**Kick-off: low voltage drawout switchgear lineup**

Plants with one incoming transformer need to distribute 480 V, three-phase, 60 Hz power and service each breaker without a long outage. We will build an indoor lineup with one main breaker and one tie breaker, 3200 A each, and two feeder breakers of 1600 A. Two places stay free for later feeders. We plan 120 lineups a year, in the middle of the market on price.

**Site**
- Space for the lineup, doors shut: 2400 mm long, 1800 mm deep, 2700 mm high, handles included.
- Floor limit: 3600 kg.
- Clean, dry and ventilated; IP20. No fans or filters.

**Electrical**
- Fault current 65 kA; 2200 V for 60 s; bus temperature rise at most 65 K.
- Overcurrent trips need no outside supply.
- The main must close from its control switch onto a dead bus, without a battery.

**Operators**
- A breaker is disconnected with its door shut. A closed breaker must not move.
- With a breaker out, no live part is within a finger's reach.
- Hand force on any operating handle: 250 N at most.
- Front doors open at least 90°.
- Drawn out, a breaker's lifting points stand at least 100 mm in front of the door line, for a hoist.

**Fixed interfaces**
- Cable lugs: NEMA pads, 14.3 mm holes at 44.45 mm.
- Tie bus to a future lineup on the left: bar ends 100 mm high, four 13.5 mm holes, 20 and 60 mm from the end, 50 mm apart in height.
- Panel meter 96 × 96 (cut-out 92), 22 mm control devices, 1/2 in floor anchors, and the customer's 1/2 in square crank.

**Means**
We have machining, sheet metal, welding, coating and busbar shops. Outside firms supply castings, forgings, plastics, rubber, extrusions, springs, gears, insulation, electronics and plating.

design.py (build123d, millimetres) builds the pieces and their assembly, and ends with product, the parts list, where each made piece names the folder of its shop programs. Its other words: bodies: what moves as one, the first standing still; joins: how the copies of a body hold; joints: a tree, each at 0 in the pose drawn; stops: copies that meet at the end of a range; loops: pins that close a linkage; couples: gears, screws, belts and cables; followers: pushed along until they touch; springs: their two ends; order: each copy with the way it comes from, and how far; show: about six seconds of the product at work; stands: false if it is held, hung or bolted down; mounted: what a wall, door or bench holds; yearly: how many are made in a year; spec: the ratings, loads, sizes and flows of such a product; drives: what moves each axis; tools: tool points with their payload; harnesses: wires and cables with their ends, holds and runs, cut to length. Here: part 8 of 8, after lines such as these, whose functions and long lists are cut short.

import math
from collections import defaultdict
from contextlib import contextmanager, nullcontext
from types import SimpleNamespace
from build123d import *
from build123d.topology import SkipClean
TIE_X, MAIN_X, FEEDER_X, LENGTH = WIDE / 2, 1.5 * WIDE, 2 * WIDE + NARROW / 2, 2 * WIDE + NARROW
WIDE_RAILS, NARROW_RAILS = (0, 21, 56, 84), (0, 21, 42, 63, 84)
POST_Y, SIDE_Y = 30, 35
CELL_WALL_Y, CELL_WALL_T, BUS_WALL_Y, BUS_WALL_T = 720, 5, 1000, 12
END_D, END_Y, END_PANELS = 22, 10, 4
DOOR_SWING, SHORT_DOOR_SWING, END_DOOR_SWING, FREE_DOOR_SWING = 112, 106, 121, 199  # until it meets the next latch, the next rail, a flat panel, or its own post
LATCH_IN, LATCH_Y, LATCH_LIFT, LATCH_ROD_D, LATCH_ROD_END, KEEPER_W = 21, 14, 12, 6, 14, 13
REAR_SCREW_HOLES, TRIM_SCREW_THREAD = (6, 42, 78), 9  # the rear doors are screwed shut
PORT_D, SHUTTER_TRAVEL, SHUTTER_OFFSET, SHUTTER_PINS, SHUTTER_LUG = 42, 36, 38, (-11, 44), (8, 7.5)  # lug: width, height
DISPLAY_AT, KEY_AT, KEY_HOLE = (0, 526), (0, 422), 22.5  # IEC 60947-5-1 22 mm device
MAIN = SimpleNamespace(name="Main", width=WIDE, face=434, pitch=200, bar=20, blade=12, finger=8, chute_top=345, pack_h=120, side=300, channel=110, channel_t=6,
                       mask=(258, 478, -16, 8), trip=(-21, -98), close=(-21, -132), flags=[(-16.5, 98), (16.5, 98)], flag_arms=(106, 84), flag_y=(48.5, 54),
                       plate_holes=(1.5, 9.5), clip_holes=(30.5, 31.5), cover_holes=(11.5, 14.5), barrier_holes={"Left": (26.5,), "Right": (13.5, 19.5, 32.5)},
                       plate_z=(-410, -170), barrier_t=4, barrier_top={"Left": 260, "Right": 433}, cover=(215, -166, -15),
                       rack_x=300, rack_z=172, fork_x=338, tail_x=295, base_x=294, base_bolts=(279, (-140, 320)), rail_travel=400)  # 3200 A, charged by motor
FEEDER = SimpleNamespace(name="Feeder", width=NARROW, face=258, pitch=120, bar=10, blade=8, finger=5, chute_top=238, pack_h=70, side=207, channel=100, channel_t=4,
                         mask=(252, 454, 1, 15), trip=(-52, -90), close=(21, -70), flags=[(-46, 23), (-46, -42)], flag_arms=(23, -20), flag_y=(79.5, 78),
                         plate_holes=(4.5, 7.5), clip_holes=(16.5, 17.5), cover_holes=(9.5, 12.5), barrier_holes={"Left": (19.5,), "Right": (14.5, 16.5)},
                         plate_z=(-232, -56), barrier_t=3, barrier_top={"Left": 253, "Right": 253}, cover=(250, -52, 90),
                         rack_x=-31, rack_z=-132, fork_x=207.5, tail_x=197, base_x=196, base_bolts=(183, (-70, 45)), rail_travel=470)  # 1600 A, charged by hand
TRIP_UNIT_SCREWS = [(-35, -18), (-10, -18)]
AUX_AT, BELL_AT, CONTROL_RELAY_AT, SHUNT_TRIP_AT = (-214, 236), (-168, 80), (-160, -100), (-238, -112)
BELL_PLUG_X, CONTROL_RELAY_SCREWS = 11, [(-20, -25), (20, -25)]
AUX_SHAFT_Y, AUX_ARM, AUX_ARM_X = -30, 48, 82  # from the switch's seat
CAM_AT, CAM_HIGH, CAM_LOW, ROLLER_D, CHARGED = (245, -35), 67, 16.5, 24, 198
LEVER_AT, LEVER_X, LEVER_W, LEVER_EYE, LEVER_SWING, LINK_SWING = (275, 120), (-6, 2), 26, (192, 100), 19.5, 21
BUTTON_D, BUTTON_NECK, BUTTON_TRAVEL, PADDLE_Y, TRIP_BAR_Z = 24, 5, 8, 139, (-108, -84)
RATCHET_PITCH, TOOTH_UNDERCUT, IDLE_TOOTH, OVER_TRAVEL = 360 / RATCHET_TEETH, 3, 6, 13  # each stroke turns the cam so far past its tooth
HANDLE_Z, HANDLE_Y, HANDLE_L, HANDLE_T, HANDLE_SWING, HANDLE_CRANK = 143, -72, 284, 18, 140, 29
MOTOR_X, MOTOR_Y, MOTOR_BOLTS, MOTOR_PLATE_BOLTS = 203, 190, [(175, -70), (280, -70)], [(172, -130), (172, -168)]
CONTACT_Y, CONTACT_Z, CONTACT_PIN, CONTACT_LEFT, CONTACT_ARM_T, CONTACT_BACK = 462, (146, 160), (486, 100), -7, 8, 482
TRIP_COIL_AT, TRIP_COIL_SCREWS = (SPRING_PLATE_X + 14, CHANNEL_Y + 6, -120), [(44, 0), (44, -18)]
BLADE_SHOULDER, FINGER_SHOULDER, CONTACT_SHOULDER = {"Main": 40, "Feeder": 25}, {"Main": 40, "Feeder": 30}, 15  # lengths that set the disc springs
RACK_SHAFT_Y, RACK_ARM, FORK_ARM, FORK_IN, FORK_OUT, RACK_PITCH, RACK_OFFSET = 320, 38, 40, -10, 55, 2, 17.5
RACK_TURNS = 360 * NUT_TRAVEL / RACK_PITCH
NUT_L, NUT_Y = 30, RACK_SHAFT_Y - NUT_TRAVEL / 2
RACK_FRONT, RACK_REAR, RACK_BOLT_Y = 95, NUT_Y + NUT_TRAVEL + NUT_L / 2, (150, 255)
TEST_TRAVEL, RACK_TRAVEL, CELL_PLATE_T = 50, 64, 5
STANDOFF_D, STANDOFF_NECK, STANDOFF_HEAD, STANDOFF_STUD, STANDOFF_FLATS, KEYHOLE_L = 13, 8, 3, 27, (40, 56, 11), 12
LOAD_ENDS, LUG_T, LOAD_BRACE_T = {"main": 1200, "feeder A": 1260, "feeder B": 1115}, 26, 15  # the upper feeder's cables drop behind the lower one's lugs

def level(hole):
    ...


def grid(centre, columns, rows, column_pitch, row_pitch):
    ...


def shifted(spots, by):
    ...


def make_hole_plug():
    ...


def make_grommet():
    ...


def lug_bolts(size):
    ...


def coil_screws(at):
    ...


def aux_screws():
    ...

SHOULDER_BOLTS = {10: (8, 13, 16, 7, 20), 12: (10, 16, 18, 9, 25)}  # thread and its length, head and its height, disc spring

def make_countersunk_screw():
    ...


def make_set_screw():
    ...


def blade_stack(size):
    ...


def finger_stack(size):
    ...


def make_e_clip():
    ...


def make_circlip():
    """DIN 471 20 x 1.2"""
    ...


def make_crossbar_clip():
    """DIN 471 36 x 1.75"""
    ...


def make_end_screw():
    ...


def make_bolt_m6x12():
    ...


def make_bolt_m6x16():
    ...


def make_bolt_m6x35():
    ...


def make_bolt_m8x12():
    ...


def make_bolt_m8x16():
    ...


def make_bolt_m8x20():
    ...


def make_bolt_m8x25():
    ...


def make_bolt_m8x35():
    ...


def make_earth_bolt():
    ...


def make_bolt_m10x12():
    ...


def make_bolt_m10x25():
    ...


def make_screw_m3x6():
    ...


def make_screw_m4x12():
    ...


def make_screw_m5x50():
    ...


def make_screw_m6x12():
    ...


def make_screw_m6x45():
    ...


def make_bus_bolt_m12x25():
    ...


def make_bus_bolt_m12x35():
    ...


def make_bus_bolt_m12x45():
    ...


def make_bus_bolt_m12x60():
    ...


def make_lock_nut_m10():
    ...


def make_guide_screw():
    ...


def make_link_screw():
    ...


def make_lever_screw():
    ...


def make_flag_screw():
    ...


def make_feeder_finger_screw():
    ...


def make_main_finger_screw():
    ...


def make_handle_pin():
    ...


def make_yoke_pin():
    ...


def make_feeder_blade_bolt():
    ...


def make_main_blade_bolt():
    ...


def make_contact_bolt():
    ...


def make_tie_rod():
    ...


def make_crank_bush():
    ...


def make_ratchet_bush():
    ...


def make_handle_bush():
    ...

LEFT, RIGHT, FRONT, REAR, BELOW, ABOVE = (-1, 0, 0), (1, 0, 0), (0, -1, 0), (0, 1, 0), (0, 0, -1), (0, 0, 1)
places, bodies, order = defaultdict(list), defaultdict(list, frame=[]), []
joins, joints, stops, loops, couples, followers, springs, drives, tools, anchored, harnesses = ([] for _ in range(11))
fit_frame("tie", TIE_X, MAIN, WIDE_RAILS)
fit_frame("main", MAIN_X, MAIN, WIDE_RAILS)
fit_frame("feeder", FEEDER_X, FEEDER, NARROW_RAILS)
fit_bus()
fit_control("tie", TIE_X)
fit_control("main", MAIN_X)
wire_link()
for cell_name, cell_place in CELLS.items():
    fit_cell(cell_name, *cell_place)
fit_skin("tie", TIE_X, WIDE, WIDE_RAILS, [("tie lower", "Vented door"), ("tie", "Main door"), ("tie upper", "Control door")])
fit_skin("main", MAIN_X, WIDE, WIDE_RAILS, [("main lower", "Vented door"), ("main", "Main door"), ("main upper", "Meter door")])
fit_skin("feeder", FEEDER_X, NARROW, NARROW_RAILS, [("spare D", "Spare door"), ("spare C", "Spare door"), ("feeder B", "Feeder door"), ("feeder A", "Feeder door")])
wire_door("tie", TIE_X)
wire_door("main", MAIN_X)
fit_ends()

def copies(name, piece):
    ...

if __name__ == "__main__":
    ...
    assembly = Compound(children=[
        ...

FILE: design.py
        *copies("End screw", make_end_screw()),  # End screw
        *copies("Bolt M6x12", make_bolt_m6x12()),  # Bolt M6x12
        *copies("Bolt M6x16", make_bolt_m6x16()),  # Bolt M6x16
        *copies("Bolt M6x35", make_bolt_m6x35()),  # Bolt M6x35
        *copies("Bolt M8x12", make_bolt_m8x12()),  # Bolt M8x12
        *copies("Bolt M8x16", make_bolt_m8x16()),  # Bolt M8x16
        *copies("Bolt M8x20", make_bolt_m8x20()),  # Bolt M8x20
        *copies("Bolt M8x25", make_bolt_m8x25()),  # Bolt M8x25
        *copies("Bolt M8x35", make_bolt_m8x35()),  # Bolt M8x35
        *copies("Earth bolt", make_earth_bolt()),  # Earth bolt
        *copies("Bolt M10x12", make_bolt_m10x12()),  # Bolt M10x12
        *copies("Bolt M10x25", make_bolt_m10x25()),  # Bolt M10x25
        *copies("Screw M3x6", make_screw_m3x6()),  # Screw M3x6
        *copies("Screw M4x12", make_screw_m4x12()),  # Screw M4x12
        *copies("Screw M5x50", make_screw_m5x50()),  # Screw M5x50
        *copies("Screw M6x12", make_screw_m6x12()),  # Screw M6x12
        *copies("Screw M6x45", make_screw_m6x45()),  # Screw M6x45
        *copies("Bus bolt M12x25", make_bus_bolt_m12x25()),  # Bus bolt M12x25
        *copies("Bus bolt M12x35", make_bus_bolt_m12x35()),  # Bus bolt M12x35
        *copies("Bus bolt M12x45", make_bus_bolt_m12x45()),  # Bus bolt M12x45
        *copies("Bus bolt M12x60", make_bus_bolt_m12x60()),  # Bus bolt M12x60
        *copies("Lock nut M10", make_lock_nut_m10()),  # Lock nut M10
        *copies("Countersunk screw", make_countersunk_screw()),  # Countersunk screw
        *copies("Set screw", make_set_screw()),  # Set screw
        *copies("E clip", make_e_clip()),  # E clip
        *copies("Circlip", make_circlip()),  # Circlip
        *copies("Crossbar clip", make_crossbar_clip()),  # Crossbar clip
        *copies("Guide screw", make_guide_screw()),  # Guide screw
        *copies("Flag screw", make_flag_screw()),  # Flag screw
        *copies("Link screw", make_link_screw()),  # Link screw
        *copies("Lever screw", make_lever_screw()),  # Lever screw
        *copies("Feeder finger screw", make_feeder_finger_screw()),  # Feeder finger screw
        *copies("Main finger screw", make_main_finger_screw()),  # Main finger screw
        *copies("Handle pin", make_handle_pin()),  # Handle pin
        *copies("Yoke pin", make_yoke_pin()),  # Yoke pin
        *copies("Main blade bolt", make_main_blade_bolt()),  # Main blade bolt
        *copies("Feeder blade bolt", make_feeder_blade_bolt()),  # Feeder blade bolt
        *copies("Contact bolt", make_contact_bolt()),  # Contact bolt
        *copies("Tie rod", make_tie_rod()),  # Tie rod
        *copies("Crank bush", make_crank_bush()),  # Crank bush
        *copies("Ratchet bush", make_ratchet_bush()),  # Ratchet bush
        *copies("Handle bush", make_handle_bush()),  # Handle bush
        *copies("Hole plug", make_hole_plug()),  # Hole plug
        *copies("Grommet", make_grommet()),  # Grommet
    ])

SHEET, STEEL, STRONG_STEEL, TURNED, SPRING, COPPER, GPO = "steel DC01", "mild steel S235", "structural steel S355", "free-cutting steel 11SMnPb30", "spring steel", "copper ETP", "GPO-3 laminate"
CASE_STEEL, HARD_COPPER, TUNGSTEN_COPPER = "case-hardening steel 16MnCr5", "copper CuCr1Zr", "tungsten-copper contact"
GREY, FRAME_GREY, BLACK, RED = "#969ea3 paint", "#a6a4a6 paint", "#17171b paint", "#84271c paint"
YELLOW_ZINC, ZINC, SILVER, BLACK_PLASTIC, GPO_RED = "brass plated steel", "zinc steel", "silver", "#1b1c20 plastic", "#9c3428 plastic"
LATCH = "snap-in slide latch 22 x 100 for a rod, with padlock eye"
CONTROL_SWITCH = "breaker control switch, trip-close, spring return, 600 V 20 A"
SELECTOR, LOCKOUT = "rotary selector switch, 3 positions, 600 V 20 A", "lockout relay, hand reset, 120 V, 600 V 20 A contacts"
POWER_METER, TRIP_DISPLAY = "power meter 96 x 96, 120 V 5 W", "remote trip display 116 x 96, 24 V 1 W"
RELAY, PADLOCK = "induction disc ground overcurrent relay in a drawout case, 5 A 10 VA", "safety padlock 38"
TRIP, AUXILIARY = "electronic trip unit for 1 A sensors, sensor powered, with 10 mF store and trip output 24 V 2.5 A 60 W pulse", "auxiliary switch 6-stage with crank, 600 V 10 A"
ACTUATOR = "trip actuator 24 V 60 W pulse, 80 N, stroke 8.5, spring return"
SHUNT_TRIP = "shunt trip solenoid actuator 120 V 100 W pulse, 60 N, stroke 8.5, spring return"
SOLENOID = "closing solenoid actuator 120 V 200 W pulse, 120 N, stroke 8.5, spring return"
BELL, MOTOR = "bell alarm module 120 V 5 A", "spring charging gear motor 120 V 150 W, 8 rpm, 50 N m, hollow shaft with freewheel and 17 mm hexagon for hand charging"
CUT_OFF = "limit switch with sprung lever and mounting foot, 250 V 15 A"


def thread(d, start, end, male=False):
    return {"male": male, "d": d, "pitch": {4: 0.7, 5: 0.8, 6: 1, 8: 1.25, 10: 1.5, 12: 1.75, 16: 2}[d], "from": start, "to": end}


def tapped(d, axis, a, b, spots):
    k = "xyz".index(axis)
    return [thread(d, (*spot[:k], a, *spot[k:]), (*spot[:k], b, *spot[k:])) for spot in spots]


def made(folder, material, finish, **more):
    return {"folder": folder, "material": material, "finish": finish, **more}


def unit(name, finish, material, grams, **more):
    return {"bought": name, "finish": finish, "material": material, "grams": grams, **more}


def sprung(d, length, stack, discs, newtons, grams):
    size, reach = SHOULDER_BOLTS[d][:2]
    return unit(f"shoulder bolt {d} x {length} with M{size} end, locking patch, {discs} to DIN 2093, {newtons} N as set", "blackened steel", "steel", grams,
                threads=[thread(size, (0, 0, stack - length), (0, 0, stack - length - reach), male=True)])


def shown(both, **tie):
    return {f"{name} {joint}": value for name, moves in (("tie", {**both, **tie}), ("feeder B", both)) for joint, value in moves.items()}


TRIM_SCREW, TRIM_THREAD = "slotted pan head shoulder screw 8 x 30, M6", [thread(6, (0, 0, -POST_Y), (0, 0, -POST_Y - TRIM_SCREW_THREAD), male=True)]
COIL_THREADS = tapped(4, "y", 0, 10, coil_screws((0, 0))) + tapped(4, "x", -14, -4, TRIP_COIL_SCREWS)

# Supplies:
#   480 V 3-phase 60 Hz, 3200 A: cables on the main lugs -> main breaker -> main bus -> feeder breakers (1600 A) and tie breaker (3200 A).
#   480 V 2 A: incoming bars, ahead of the main breaker -> fused taps -> "line taps" -> fuse blocks -> "primary" -> control transformer and two voltage transformers.
#   120 V 8 A control: control transformer, fused and earthed at N -> "pan" and "control supply" -> terminal blocks -> secondary disconnects
#     -> "breaker" -> cut-off switch -> charging motor; bell alarm -> anti-pump relay -> auxiliary switch -> closing coil; auxiliary switch -> shunt coil;
#     terminal blocks -> "door" -> selector or lockout relay, control switch, and the lamps that the auxiliary switch lights.
#   120 V and 5 A metering: voltage and current transformers, earthed at their common IN -> "pan" -> "door" -> power meter; the sum of the three phase
#     currents and the neutral's works the ground relay, which trips the lockout relay, and that the main breaker by its shunt coil.
#   1 A from each breaker's three sensors -> "breaker" -> its trip unit -> trip coil and bell alarm; the unit's 24 V serves the maintenance switch and the trip display.
#     The load current keeps 2.9 J in its store, of which a 20 ms pulse of 2.5 A takes 1.2; from 2.5 times the rated current the sensors give that pulse at once.
#   Earth: ground bus -> ground pads -> welded frames -> ground contacts -> breakers; a green-yellow wire in "door" bonds each instrument door
#     to a stud that is welded to its control pan; N and IN have one each.
product = {
    "name": "Low voltage drawout switchgear lineup",
    "yearly": 120,
    "pieces": {
        "Left side sheet": made("left_side_sheet", SHEET, GREY),
        "Right side sheet": made("right_side_sheet", SHEET, GREY),
        "Front post": made("front_post", SHEET, GREY),
        "Post": made("post", SHEET, GREY),
        "End trough": made("end_trough", SHEET, GREY),
        "End panel": made("end_panel", SHEET, GREY),
        "Splice cover": made("splice_cover", SHEET, GREY),
        "Vented door": made("vented_door", SHEET, GREY),
        "Main door": made("main_door", SHEET, GREY),
        "Control door": made("control_door", SHEET, GREY),
        "Meter door": made("meter_door", SHEET, GREY),
        "Feeder door": made("feeder_door", SHEET, GREY),
        "Spare door": made("spare_door", SHEET, GREY),
        "Blank plate": made("blank_plate", SHEET, GREY),
        "Control pan": made("control_pan", SHEET, GREY),
        "Wire bar": made("wire_bar", SHEET, GREY),
        "Wide sill": made("wide_sill", STEEL, GREY),
        "Narrow sill": made("narrow_sill", STEEL, GREY),
        "Wide shelf": made("wide_shelf", SHEET, GREY),
        "Narrow shelf": made("narrow_shelf", SHEET, GREY),
        "Wide floor": made("wide_floor", SHEET, GREY),
        "Narrow floor": made("narrow_floor", SHEET, GREY),
        "Wide ceiling": made("wide_ceiling", SHEET, GREY),
        "Narrow ceiling": made("narrow_ceiling", SHEET, GREY),
        "Wide roof": made("wide_roof", SHEET, GREY),
        "Narrow roof": made("narrow_roof", SHEET, GREY),
        "Wide trough": made("wide_trough", SHEET, GREY),
        "Narrow trough": made("narrow_trough", SHEET, GREY),
        "Wide trough lid": made("wide_trough_lid", SHEET, GREY),
        "Narrow trough lid": made("narrow_trough_lid", SHEET, GREY),
        "Wide rail": made("wide_rail", SHEET, BLACK),
        "Narrow rail": made("narrow_rail", SHEET, BLACK),
        "Wide fascia": made("wide_fascia", SHEET, RED),
        "Narrow fascia": made("narrow_fascia", SHEET, RED),
        "Wide kick plate": made("wide_kick_plate", SHEET, BLACK),
        "Narrow kick plate": made("narrow_kick_plate", SHEET, BLACK),
        "Wide rear door": made("wide_rear_door", SHEET, GREY),
        "Narrow rear door": made("narrow_rear_door", SHEET, GREY),
        "Wide rear rail": made("wide_rear_rail", SHEET, GREY),
        "Narrow rear rail": made("narrow_rear_rail", SHEET, GREY),
        "Main cell wall": made("main_cell_wall", SHEET, GREY),
        "Feeder cell wall": made("feeder_cell_wall", SHEET, GREY),
        "Main bus wall": made("main_bus_wall", GPO, GPO_RED),
        "Feeder bus wall": made("feeder_bus_wall", GPO, GPO_RED),
        "Tie bus wall": made("tie_bus_wall", GPO, GPO_RED),
        "Main access cover": made("main_access_cover", GPO, GPO_RED),
        "Feeder access cover": made("feeder_access_cover", GPO, GPO_RED),
        "Name plate": made("name_plate", "acrylic", "white plastic"),
        "Large name plate": made("large_name_plate", "acrylic", "white plastic"),
        "Notice plate": made("notice_plate", "acrylic", BLACK_PLASTIC),
        "Switch tag": made("switch_tag", "acrylic", "#e6d22e plastic"),
        "Meter plate": made("meter_plate", "stainless steel 304", "stainless steel"),
        "Short latch rod": made("short_latch_rod", STEEL, ZINC, threads=[thread(6, (0, 0, 0), (0, 0, -14), male=True)]),
        "Middle latch rod": made("middle_latch_rod", STEEL, ZINC, threads=[thread(6, (0, 0, 0), (0, 0, -14), male=True)]),
        "Long latch rod": made("long_latch_rod", STEEL, ZINC, threads=[thread(6, (0, 0, 0), (0, 0, -14), male=True)]),
        "Shutter": made("shutter", SHEET, ZINC),
        "Locked shutter": made("locked_shutter", SHEET, ZINC),
        "Shutter pin": made("shutter_pin", TURNED, ZINC),
        "Main stab": made("main_stab", COPPER, SILVER),
        "Feeder stab": made("feeder_stab", COPPER, SILVER),
        "Main load bar": made("main_load_bar", COPPER, SILVER),
        "Feeder load bar": made("feeder_load_bar", COPPER, SILVER),
        "Long load bar": made("long_load_bar", COPPER, SILVER),
        "Main stab insulator": made("main_stab_insulator", GPO, GPO_RED),
        "Tie stab insulator": made("tie_stab_insulator", GPO, GPO_RED),
        "Feeder stab insulator": made("feeder_stab_insulator", GPO, GPO_RED),
        "Main riser": made("main_riser", COPPER, SILVER),
        "Feeder riser": made("feeder_riser", COPPER, SILVER),
        "Main bus A": made("main_bus_a", COPPER, SILVER),
        "Main bus B": made("main_bus_b", COPPER, SILVER),
        "Main bus C": made("main_bus_c", COPPER, SILVER),
        "Tie bus": made("tie_bus", COPPER, SILVER),
        "Neutral bus": made("neutral_bus", COPPER, "copper"),
        "Incoming neutral": made("incoming_neutral", COPPER, SILVER),
        "Neutral link": made("neutral_link", COPPER, SILVER),
        "Main spacer": made("main_spacer", COPPER, SILVER),
        "Feeder spacer": made("feeder_spacer", COPPER, SILVER),
        "Ground bus": made("ground_bus", COPPER, "copper"),
        "Ground pad": made("ground_pad", STEEL, GREY),
        "Bus support": made("bus_support", GPO, GPO_RED),
        "Tie bus support": made("tie_bus_support", GPO, GPO_RED),
        "Riser brace": made("riser_brace", GPO, GPO_RED),
        "Load brace": made("load_brace", GPO, GPO_RED),
        "Feeder cell plate": made("feeder_cell_plate", STEEL, YELLOW_ZINC),
        "Feeder racking pin": made("feeder_racking_pin", STEEL, YELLOW_ZINC),
        "Right feeder rail": made("right_feeder_rail", STEEL, YELLOW_ZINC),
        "Left feeder rail": made("left_feeder_rail", STEEL, YELLOW_ZINC),
        "Rail tie": made("rail_tie", STEEL, YELLOW_ZINC),
        "Track": made("track", STEEL, YELLOW_ZINC),
        "Right main rail": made("right_main_rail", STEEL, YELLOW_ZINC),
        "Left main rail": made("left_main_rail", STEEL, YELLOW_ZINC),
        "Right carriage": made("right_carriage", STEEL, YELLOW_ZINC),
        "Left carriage": made("left_carriage", STEEL, YELLOW_ZINC),
        "Door clip": made("door_clip", STEEL, YELLOW_ZINC),
        "Long door clip": made("long_door_clip", STEEL, YELLOW_ZINC),
        "Padlock hasp": made("padlock_hasp", STEEL, YELLOW_ZINC),
        "Padlock slide": made("padlock_slide", STEEL, YELLOW_ZINC),
        "Locking lever": made("locking_lever", STEEL, YELLOW_ZINC),
        "Hanger": made("hanger", STEEL, YELLOW_ZINC),
        "Motor plate": made("motor_plate", STEEL, YELLOW_ZINC),
        "Splice plate": made("splice_plate", STEEL, YELLOW_ZINC),
        "Mechanism plate": made("mechanism_plate", STEEL, YELLOW_ZINC),
        "Middle plate": made("middle_plate", STEEL, YELLOW_ZINC),
        "Spring plate": made("spring_plate", STEEL, YELLOW_ZINC),
        "Mechanism bar": made("mechanism_bar", STEEL, YELLOW_ZINC),
        "Lock bar": made("lock_bar", STEEL, YELLOW_ZINC),
        "Handle shaft": made("handle_shaft", STRONG_STEEL, YELLOW_ZINC),
        "Handle crank": made("handle_crank", STRONG_STEEL, YELLOW_ZINC),
        "Charging yoke": made("charging_yoke", STRONG_STEEL, YELLOW_ZINC),
        "Racking bracket": made("racking_bracket", STRONG_STEEL, YELLOW_ZINC),
        "Main racking bracket": made("main_racking_bracket", STRONG_STEEL, YELLOW_ZINC),
        "Racking lever": made("racking_lever", STEEL, YELLOW_ZINC),
        "Racking spacer": made("racking_spacer", STEEL, YELLOW_ZINC),
        "Main position cam": made("main_position_cam", STEEL, YELLOW_ZINC),
        "Feeder position cam": made("feeder_position_cam", STEEL, YELLOW_ZINC),
        "Interlock fork": made("interlock_fork", STEEL, YELLOW_ZINC),
        "Racking blocker": made("racking_blocker", STEEL, YELLOW_ZINC),
        "Main cell plate": made("main_cell_plate", STEEL, GREY),
        "Main racking pin": made("main_racking_pin", STEEL, GREY),
        "Left main barrier": made("left_main_barrier", SHEET, GREY),
        "Right main barrier": made("right_main_barrier", SHEET, GREY),
        "Main barrier cover": made("main_barrier_cover", SHEET, GREY),
        "Left feeder barrier": made("left_feeder_barrier", SHEET, GREY),
        "Right feeder barrier": made("right_feeder_barrier", SHEET, GREY),
        "Feeder barrier cover": made("feeder_barrier_cover", SHEET, GREY),
        "Tray": made("tray", STEEL, FRAME_GREY),
        "Discharge striker": made("discharge_striker", STEEL, FRAME_GREY),
        "Ground contact": made("ground_contact", HARD_COPPER, SILVER),
        "Ground shoe": made("ground_shoe", COPPER, "copper"),
        "Shutter post": made("shutter_post", TURNED, ZINC, threads=[thread(6, (0, 0, -12), (0, 0, -STANDOFF_STUD), male=True)]),
        "Main stab screen": made("main_stab_screen", "PC V0", GPO_RED),
        "Feeder stab screen": made("feeder_stab_screen", "PC V0", GPO_RED),
        "Main stab blind": made("main_stab_blind", GPO, GPO_RED),
        "Feeder stab blind": made("feeder_stab_blind", GPO, GPO_RED),
        "Right feeder side": made("right_feeder_side", STEEL, FRAME_GREY),
        "Left feeder side": made("left_feeder_side", STEEL, FRAME_GREY),
        "Feeder channel": made("feeder_channel", STEEL, FRAME_GREY),
        "Main channel": made("main_channel", STEEL, FRAME_GREY),
        "Top beam": made("top_beam", STEEL, FRAME_GREY),
        "Right main side": made("right_main_side", STEEL, FRAME_GREY),
        "Left main side": made("left_main_side", STEEL, FRAME_GREY),
        "Accessory bar": made("accessory_bar", STEEL, FRAME_GREY),
        "Alarm bracket": made("alarm_bracket", STEEL, FRAME_GREY),
        "Main cross bar": made("main_cross_bar", STEEL, FRAME_GREY),
        "Main mask": made("main_mask", SHEET, BLACK),
        "Feeder mask": made("feeder_mask", SHEET, BLACK),
        "Mask spring": made("mask_spring", SPRING, "blackened steel"),
        "Main escutcheon": made("main_escutcheon", "BMC", BLACK_PLASTIC),
        "Feeder escutcheon": made("feeder_escutcheon", "BMC", BLACK_PLASTIC),
        "Face plate": made("face_plate", SHEET, BLACK),
        "Lock tab": made("lock_tab", "PA12", "#d8b23a plastic"),
        "Main contact flag": made("main_contact_flag", "PC V0", "#b4282d plastic"),
        "Main spring flag": made("main_spring_flag", "PC V0", "#e8b83a plastic"),
        "Feeder contact flag": made("feeder_contact_flag", "PC V0", "#b4282d plastic"),
        "Feeder spring flag": made("feeder_spring_flag", "PC V0", "#e8b83a plastic"),
        "Main trip button": made("main_button", "acetal (POM)", "#b4282d plastic"),
        "Main close button": made("main_button", "acetal (POM)", "#55554c plastic"),
        "Feeder trip button": made("feeder_trip_button", "acetal (POM)", "#d2323c plastic"),
        "Feeder close button": made("feeder_button", "acetal (POM)", BLACK_PLASTIC),
        "Handle": made("handle", "aluminium A356", "#b9b9b9 paint"),
        "Hanger pin": made("hanger_pin", TURNED, YELLOW_ZINC),
        "Crank pin": made("crank_pin", "steel C45", YELLOW_ZINC),
        "Cam": made("cam", CASE_STEEL, YELLOW_ZINC),
        "Closing dog": made("closing_dog", CASE_STEEL, YELLOW_ZINC),
        "Hold-in prop": made("hold_in_prop", CASE_STEEL, YELLOW_ZINC),
        "Ratchet": made("ratchet", CASE_STEEL, YELLOW_ZINC),
        "Pawl": made("pawl", CASE_STEEL, YELLOW_ZINC),
        "Guide lever": made("guide_lever", CASE_STEEL, YELLOW_ZINC),
        "Roller pin": made("roller_pin", CASE_STEEL, YELLOW_ZINC),
        "Racking fork": made("racking_fork", "steel C45", YELLOW_ZINC),
        "Cam roller": made("cam_roller", CASE_STEEL, "steel"),
        "Guide roller": made("guide_roller", CASE_STEEL, "steel"),
        "Trip latch": made("trip_latch", CASE_STEEL, YELLOW_ZINC),
        "Close latch": made("close_latch", CASE_STEEL, YELLOW_ZINC),
        "Spring crank": made("spring_crank", CASE_STEEL, YELLOW_ZINC),
        "Spring pillar": made("spring_pillar", STEEL, YELLOW_ZINC),
        "Short pillar": made("short_pillar", STEEL, YELLOW_ZINC),
        "Main cam shaft": made("main_cam_shaft", CASE_STEEL, YELLOW_ZINC),
        "Feeder cam shaft": made("feeder_cam_shaft", CASE_STEEL, YELLOW_ZINC),
        "Pawl pin": made("pawl_pin", STRONG_STEEL, ZINC, set=True),
        "Lever shaft": made("lever_shaft", "steel C45", ZINC),
        "Trip shaft": made("trip_shaft", "steel C45", ZINC),
        "Main trip bar": made("main_trip_bar", STEEL, YELLOW_ZINC),
        "Feeder trip bar": made("feeder_trip_bar", STEEL, YELLOW_ZINC),
        "Closing spring": made("closing_spring", SPRING, "blackened steel"),
        "Opening spring": made("opening_spring", SPRING, "blackened steel"),
        "Reset spring": made("reset_spring", SPRING, "blackened steel"),
        "Prop spring": made("prop_spring", SPRING, "blackened steel"),
        "Hold-in spring": made("hold_in_spring", SPRING, "blackened steel"),
        "Holding pawl spring": made("holding_pawl_spring", SPRING, "blackened steel"),
        "Driving pawl spring": made("driving_pawl_spring", SPRING, "blackened steel"),
        "Contact spring": made("contact_spring", SPRING, "blackened steel"),
        "Racking screw": made("racking_screw", "steel C45", ZINC, threads=[thread(16, (0, NUT_Y - NUT_L / 2, 0), (0, RACK_REAR, 0), male=True), thread(10, (0, RACK_REAR + 4.2, 0), (0, RACK_REAR + 18, 0), male=True)]),
        "Racking nut": made("racking_nut", "bronze CuSn12", "bronze", threads=[thread(16, (RACK_OFFSET, -NUT_L / 2, 0), (RACK_OFFSET, NUT_L / 2, 0))]),
        "Main racking shaft": made("main_racking_shaft", STRONG_STEEL, YELLOW_ZINC),
        "Feeder racking shaft": made("feeder_racking_shaft", STRONG_STEEL, YELLOW_ZINC),
        "Main pole base": made("main_pole_base", "cast epoxy", "#3a2622 plastic"),
        "Feeder pole base": made("feeder_pole_base", "cast epoxy", "#3a2622 plastic"),
        "Main upper stud": made("main_upper_stud", COPPER, SILVER),
        "Feeder upper stud": made("feeder_upper_stud", COPPER, SILVER),
        "Main lower stud": made("main_lower_stud", COPPER, SILVER),
        "Feeder lower stud": made("feeder_lower_stud", COPPER, SILVER),
        "Main fixed contact": made("main_fixed_contact", TUNGSTEN_COPPER, SILVER),
        "Feeder fixed contact": made("feeder_fixed_contact", TUNGSTEN_COPPER, SILVER),
        "Main contact blade": made("main_contact_blade", HARD_COPPER, SILVER),
        "Main tapped blade": made("main_tapped_blade", HARD_COPPER, SILVER),
        "Feeder contact blade": made("feeder_contact_blade", HARD_COPPER, SILVER),
        "Feeder tapped blade": made("feeder_tapped_blade", HARD_COPPER, SILVER),
        "Main arcing contact": made("main_arcing_contact", TUNGSTEN_COPPER, SILVER),
        "Feeder arcing contact": made("feeder_arcing_contact", TUNGSTEN_COPPER, SILVER),
        "Main crossbar": made("main_crossbar", "G10 laminate", "#b9b48a plastic"),
        "Feeder crossbar": made("feeder_crossbar", "G10 laminate", "#b9b48a plastic"),
        "Main drive link": made("main_drive_link", "G10 laminate", "#b9b48a plastic"),
        "Feeder drive link": made("feeder_drive_link", "G10 laminate", "#b9b48a plastic"),
        "Auxiliary link": made("auxiliary_link", "G10 laminate", "#b9b48a plastic"),
        "Main arc chute": made("main_arc_chute", "BMC", "#6e2226 plastic"),
        "Feeder arc chute": made("feeder_arc_chute", "BMC", "#6e2226 plastic"),
        "Main splitter pack": made("main_splitter_pack", "laminated pressboard", "steel"),  # its plies are steel and pressboard in turn
        "Feeder splitter pack": made("feeder_splitter_pack", "laminated pressboard", "steel"),
        "Finger comb": made("finger_comb", HARD_COPPER, SILVER),
        "Tapped finger comb": made("tapped_finger_comb", HARD_COPPER, SILVER),
        "Pivot hinge": unit("door pivot plate 75 x 14, pin 6, with knurled clinch studs", YELLOW_ZINC, "steel", 39),
        "Strike plate": unit("strike plate 48 x 28 with two knurled round head studs", YELLOW_ZINC, "steel", 18),
        "Hinge pin": unit("clevis pin ISO 2341 A 6 x 50", ZINC, "steel", 12),
        "Latch case": unit(LATCH, "chrome", "zinc", 85),
        "Latch slider": unit(LATCH, "chrome", "zinc", 50, threads=tapped(6, "z", -6, 6, [(0, LATCH_Y)])),
        "Control switch": unit(CONTROL_SWITCH, "chrome", "bakelite", 420),
        "Pistol grip": unit(CONTROL_SWITCH, BLACK_PLASTIC, "bakelite", 35),
        "Selector switch": unit(SELECTOR, "#38383a plastic", "bakelite", 420),
        "Selector knob": unit(SELECTOR, BLACK_PLASTIC, "bakelite", 50),
        "Lockout switch": unit(LOCKOUT, "#38383a plastic", "bakelite", 450),
        "Oval handle": unit(LOCKOUT, BLACK_PLASTIC, "bakelite", 80),
        "Green lamp": unit("indicator lamp 16 mm snap-in, LED green, 120 V 1 W", "#12301c plastic", "PC", 18),
        "Red lamp": unit("indicator lamp 16 mm snap-in, LED red, 120 V 1 W", "#3c1010 plastic", "PC", 18),
        "Power meter": unit(POWER_METER, BLACK_PLASTIC, "PC V0", 300),
        "Meter retainer": unit("retaining clip frame for panel meter 96", BLACK_PLASTIC, "PC V0", 9),
        "Meter screen": unit(POWER_METER, "#e0a878 plastic", "glass", 9),
        "Trip display": unit(TRIP_DISPLAY, BLACK_PLASTIC, "PC V0", 280, threads=tapped(4, "y", 0, -12, grid((0, 0), 2, 1, 80, 0))),
        "Trip display face": unit(TRIP_DISPLAY, "#b83a48 plastic", "PC", 10),
        "Relay case": unit(RELAY, BLACK_PLASTIC, "bakelite", 4200),
        "Relay movement": unit(RELAY, "aluminium", "steel", 1100),
        "Relay glass": unit(RELAY, "clear", "glass", 150),
        "Maintenance switch": unit("maintenance selector switch 22 mm, snap-in, with padlock hasp, 120 V 6 A", "chrome", "zinc", 110),
        "Padlock body": unit(PADLOCK, "#e2b93b plastic", "PA6", 60),
        "Padlock shackle": unit(PADLOCK, "chrome", "steel", 26),
        "Voltage transformer": unit("open delta voltage transformer 480/120 V, 2 x 150 VA", BLACK_PLASTIC, "iron and copper", 14000),
        "Control transformer": unit("control power transformer 480/120 V 1000 VA", BLACK_PLASTIC, "iron and copper", 13000),
        "Fuse block": unit("fuse block 3-pole 600 V 30 A with fuses 10x38", BLACK_PLASTIC, "bakelite", 260),
        "Fused tap": unit("bus tap fuse holder with M6 stud and current-limiting fuse 600 V 20 A 200 kA", BLACK_PLASTIC, "bakelite", 45, threads=[thread(6, (0, 0, 0), (0, 0, -12), male=True)]),
        "Terminal block": unit("barrier terminal block 24-way 600 V 30 A", BLACK_PLASTIC, "bakelite", 620),
        "Earth stud": unit("earthing weld stud M6 x 12 with flange 14 and serrated flange nut", ZINC, "steel", 9),
        "Twin earth stud": unit("weld-on earthing plate with two studs M6 x 12 at 25 and serrated flange nuts", ZINC, "steel", 28),
        "Neutral insulator": unit("octagonal glass polyester stand-off 50 x 50, M10 stud and insert", "red plastic", "BMC with brass inserts", 155, threads=[thread(10, (0, 0, 0), (0, -BUS_WALL_T, 0), male=True), thread(10, (0, 50, 0), (0, 32.5, 0))]),
        "Main lug": unit("mechanical cable lug, 8 x 300 mm2, NEMA four-hole", "aluminium", "aluminium", 2100, threads=tapped(12, "x", 0, LUG_T, lug_bolts(MAIN))),
        "Feeder lug": unit("mechanical cable lug, 4 x 300 mm2, NEMA two-hole", "aluminium", "aluminium", 800, threads=tapped(12, "x", 0, LUG_T, lug_bolts(FEEDER))),
        "Metering transformer": unit("current transformer 3200/5, window 100.5 x 20.5", BLACK_PLASTIC, "PC V0 with iron and copper", 1100),
        "Main sensor": unit("current sensor 3200/1, window 100.5 x 20.5", BLACK_PLASTIC, "PC V0 with iron and copper", 1150),
        "Feeder sensor": unit("current sensor 1600/1, window 100.5 x 10.5", BLACK_PLASTIC, "PC V0 with iron and copper", 1000),
        "Wheel": unit("stud track roller 52 x 11, short M10 stud with locking patch", "steel", "steel", 182, threads=[thread(10, (0, 0, 0), (0, 0, -5), male=True)]),
        "Runner": unit("stud track roller 26 x 20, short M10 stud with locking patch", "steel", "steel", 85, threads=[thread(10, (0, 0, 0), (0, 0, -5), male=True)]),
        "Latch roller": unit("full complement needle stud track roller 16 x 11, M6, 8.5 kN static, with locking patch", "steel", "steel", 19, threads=[thread(6, (0, 0, 0), (0, 0, -8), male=True)]),
        "Secondary socket": unit("secondary disconnect, fixed strips, 12-way 600 V 10 A", BLACK_PLASTIC, "bakelite", 260),
        "Secondary plug": unit("secondary disconnect, sprung brushes, 12-way 600 V 10 A", BLACK_PLASTIC, "bakelite", 380, threads=tapped(6, "y", 0, 16, [(0, 0)])),
        "Trip unit": unit(TRIP, "#ee4b55 paint", "aluminium with boards", 865, threads=tapped(4, "y", 0, -10, TRIP_UNIT_SCREWS)),
        "Trip coil": unit(ACTUATOR, ZINC, "steel and copper", 435, threads=COIL_THREADS),
        "Trip plunger": unit(ACTUATOR, "steel", "steel", 15),
        "Shunt coil": unit(SHUNT_TRIP, ZINC, "steel and copper", 435, threads=COIL_THREADS),
        "Shunt plunger": unit(SHUNT_TRIP, "steel", "steel", 15),
        "Closing coil": unit(SOLENOID, ZINC, "steel and copper", 435, threads=COIL_THREADS),
        "Closing plunger": unit(SOLENOID, "steel", "steel", 15),
        "Auxiliary switch": unit(AUXILIARY, "#33282a plastic", "bakelite", 700, threads=tapped(4, "y", 0, -10, shifted(aux_screws(), (-AUX_AT[0], -AUX_AT[1])))),
        "Auxiliary crank": unit(AUXILIARY, YELLOW_ZINC, "steel", 330, threads=tapped(6, "x", AUX_ARM_X, AUX_ARM_X - 10, [(AUX_SHAFT_Y, -AUX_ARM)])),
        "Bell alarm": unit(BELL, BLACK_PLASTIC, "ABS", 200, threads=tapped(4, "y", 0, -12, grid((-10, 76 - BELL_AT[1]), 2, 1, 30, 0))),
        "Control relay": unit("anti-pump control relay 120 V 5 W", BLACK_PLASTIC, "PA6", 300, threads=tapped(4, "y", 0, 10, CONTROL_RELAY_SCREWS)),
        "Charging motor": unit(MOTOR, "aluminium", "aluminium, steel and copper", 3800, threads=tapped(8, "x", 0, 16, MOTOR_BOLTS)),
        "Motor output": unit(MOTOR, "steel", "steel", 255),
        "Cut-off switch": unit(CUT_OFF, "#c8c8c4 plastic", "PBT-GF30 and steel", 150),
        "Cut-off feeler": unit(CUT_OFF, ZINC, "steel", 10),
        "Chute screw": {"bought": "TAPPING 6.3x45"},
        "Face screw": {"bought": "TAPPING 4.2x13"},
        "Trim screw": unit(TRIM_SCREW, "blackened steel", "steel", 18, threads=TRIM_THREAD),
        "Fascia screw": unit(TRIM_SCREW, ZINC, "steel", 18, threads=TRIM_THREAD),
        "End screw": unit("slotted pan head shoulder screw 8 x 22, M6", ZINC, "steel", 15, threads=[thread(6, (0, 0, -END_D), (0, 0, -END_D - TRIM_SCREW_THREAD), male=True)]),
        "Bolt M6x12": {"bought": "ISO4017 M6x12"},
        "Bolt M6x16": unit("hex bolt M6 x 16, 8.8, with captive washer 14", ZINC, "steel", 7, threads=[thread(6, (0, 0, 0), (0, 0, -16), male=True)]),
        "Bolt M6x35": {"bought": "ISO4017 M6x35"},
        "Bolt M8x12": {"bought": "ISO4017 M8x12"},
        "Bolt M8x16": {"bought": "ISO4017 M8x16"},
        "Bolt M8x20": {"bought": "ISO4017 M8x20"},
        "Bolt M8x25": {"bought": "ISO4017 M8x25"},
        "Bolt M8x35": unit("hex bolt M8 x 35, 8.8, with captive washer 20", ZINC, "steel", 22, threads=[thread(8, (0, 0, 0), (0, 0, -35), male=True)]),
        "Earth bolt": unit("hex bolt M8 x 12, 8.8, with captive conical washer DIN 6908", ZINC, "steel", 13, threads=[thread(8, (0, 0, 0), (0, 0, -12), male=True)]),
        "Bolt M10x12": {"bought": "ISO4017 M10x12"},
        "Bolt M10x25": unit("hex bolt M10 x 25, 8.8, with captive washer 26", ZINC, "steel", 36, threads=[thread(10, (0, 0, 0), (0, 0, -25), male=True)]),
        "Screw M3x6": {"bought": "ISO7045 M3x6"},
        "Screw M4x12": {"bought": "ISO7045 M4x12"},
        "Screw M5x50": {"bought": "ISO7045 M5x50"},
        "Screw M6x12": {"bought": "ISO7045 M6x12"},
        "Screw M6x45": {"bought": "ISO7045 M6x45"},
        "Bus bolt M12x25": unit("hex bolt M12 x 25, 8.8, with captive conical washer DIN 6908", ZINC, "steel", 50, threads=[thread(12, (0, 0, 0), (0, 0, -25), male=True)]),
        "Bus bolt M12x35": unit("hex bolt M12 x 35, 8.8, with captive conical washer DIN 6908", ZINC, "steel", 59, threads=[thread(12, (0, 0, 0), (0, 0, -35), male=True)]),
        "Bus bolt M12x45": unit("hex bolt M12 x 45, 8.8, with captive conical washer DIN 6908", ZINC, "steel", 68, threads=[thread(12, (0, 0, 0), (0, 0, -45), male=True)]),
        "Bus bolt M12x60": unit("hex bolt M12 x 60, 8.8, with captive conical washer DIN 6908", ZINC, "steel", 81, threads=[thread(12, (0, 0, 0), (0, 0, -60), male=True)]),
        "Lock nut M10": {"bought": "ISO7040 M10"},
        "Countersunk screw": {"bought": "ISO10642 M8x16"},
        "Set screw": {"bought": "ISO4026 M5x10"},
        "E clip": {"bought": "DIN6799 6"},
        "Circlip": unit("shaft circlip DIN 471 20 x 1.2, groove 19 x 1.3", "blackened steel", SPRING, 1.3, flexible=True),
        "Crossbar clip": unit("shaft circlip DIN 471 36 x 1.75, groove 34 x 1.85", "blackened steel", SPRING, 5, flexible=True),
        "Guide screw": unit("pan head shoulder screw DIN 923 M6 x 5", ZINC, "steel", 7, threads=[thread(6, (0, 0, -5), (0, 0, -14), male=True)]),
        "Flag screw": unit("pan head shoulder screw DIN 923 M5 x 2.5", ZINC, "steel", 4, threads=[thread(5, (0, 0, -2.5), (0, 0, -9.5), male=True)]),
        "Link screw": unit("pan head shoulder screw DIN 923 M6 x 10", ZINC, "steel", 9, threads=[thread(6, (0, 0, -10), (0, 0, -19), male=True)]),
        "Lever screw": unit("slotted pan head shoulder screw 8 x 10, M6 x 5", ZINC, "steel", 8, threads=[thread(6, (0, 0, -10), (0, 0, -10 - CELL_PLATE_T), male=True)]),
        "Feeder finger screw": sprung(10, FINGER_SHOULDER["Feeder"], finger_stack(FEEDER), "11 disc springs B 20", 600, 58),
        "Main finger screw": sprung(10, FINGER_SHOULDER["Main"], finger_stack(MAIN), "9 disc springs A 20", 1300, 64),
        "Handle pin": {"bought": "ISO2338 6x50"},
        "Yoke pin": {"bought": "ISO2338 8x14"},
        "Main blade bolt": sprung(12, BLADE_SHOULDER["Main"], blade_stack(MAIN), "a shim and 5 disc springs C 25", 300, 77),
        "Feeder blade bolt": sprung(12, BLADE_SHOULDER["Feeder"], blade_stack(FEEDER), "5 disc springs C 25", 300, 60),
        "Contact bolt": sprung(12, CONTACT_SHOULDER, CONTACT_SHOULDER - CONTACT_ARM_T, "a shim and 4 disc springs C 25", 160, 52),
        "Tie rod": made("tie_rod", STEEL, "#c4bc9c paint"),
        "Crank bush": unit("flanged sintered bush 25 x 32 x 20, flange 39 x 3.5", "bronze", "sintered bronze", 50),
        "Ratchet bush": unit("sintered bush 20 x 25 x 10", "bronze", "sintered bronze", 14),
        "Handle bush": unit("flanged sintered bush 16 x 22 x 16, flange 28 x 3", "bronze", "sintered bronze", 23),
        "Hole plug": unit("snap-in hole plug 7", "#d8dce0 plastic", "PA6", 0.2),
        "Grommet": unit("push-in cable bushing for hole 38, bore 32", BLACK_PLASTIC, "PA6", 5),
    },
    "bodies": bodies,
    "joins": joins,
    "joints": joints,
    "stops": stops,
    "loops": loops,
    "couples": couples,
    "followers": followers,
    "springs": springs,
    "drives": drives,
    "tools": tools,
    "order": order,
    "harnesses": harnesses,
    "show": [
        {"move": shown({"trip button": BUTTON_TRAVEL}, latch=LATCH_LIFT), "seconds": 0.2},
        {"move": shown({"guide lever": LEVER_SWING}, door=DOOR_SWING / 2), "seconds": 0.4, "steady": True},
        {"move": shown({"drive link": LINK_SWING}, shutter=SHUTTER_TRAVEL, door=DOOR_SWING), "seconds": 0.4, "steady": True},
        {"move": {"tie screw": RACK_TURNS}, "seconds": 0.6},
        {"move": {"tie rails": MAIN.rail_travel}, "seconds": 0.6},
        {"move": {"tie rails": 0}, "seconds": 0.6},
        {"move": {"tie screw": 0}, "seconds": 0.5},
        *({"move": {"tie cam": 22.5 * (k + 1), "feeder B cam": CHARGED if k == 7 else RATCHET_PITCH * (k // 2 + 1) + OVER_TRAVEL * (1 - k % 2),
                    "feeder B handle": HANDLE_SWING * (1 - k % 2)}, "seconds": 0.2} for k in range(8)),
        {"move": shown({"cam": CHARGED, "drive link": 0}), "seconds": 0.2},
        {"move": shown({"guide lever": 0}), "seconds": 0.2},
        {"move": shown({"trip button": 0}, shutter=0, door=0), "seconds": 0.6},
        {"move": shown({"close button": BUTTON_TRAVEL}, latch=0), "seconds": 0.2},
        {"move": shown({"cam": 360}), "seconds": 0.2},
        {"move": shown({"close button": 0}), "seconds": 0.1},
    ],
    "stands": False,
    "mounted": anchored,
    "spec": {
        "size": [2108, 1626, 2438],
        "grams": 3175000,
        "volts": 480, "amps": 3200, "hz": 60, "ka": 65, "watts_lost": 3500, "cooling": "AN", "ip": "IP20",
        "swap": {"pull": FRONT, "grip": "Tray-1", "release": "tie screw", "live": False, "tools": True},
        "mates": [["Main load bar-1", "NEMA pad 4"], ["Feeder load bar-1", "NEMA pad 4"], ["Tie bus-1", "bar end 100"], ["Meter plate-1", "cutout 96"],
                  ["Power meter-1", "meter 96"], ["Meter door-1", "22 mm hole", [MAIN_X + KEY_AT[0], 0, level(WIDE_RAILS[2]) + KEY_AT[1]], FRONT]],
    },
}
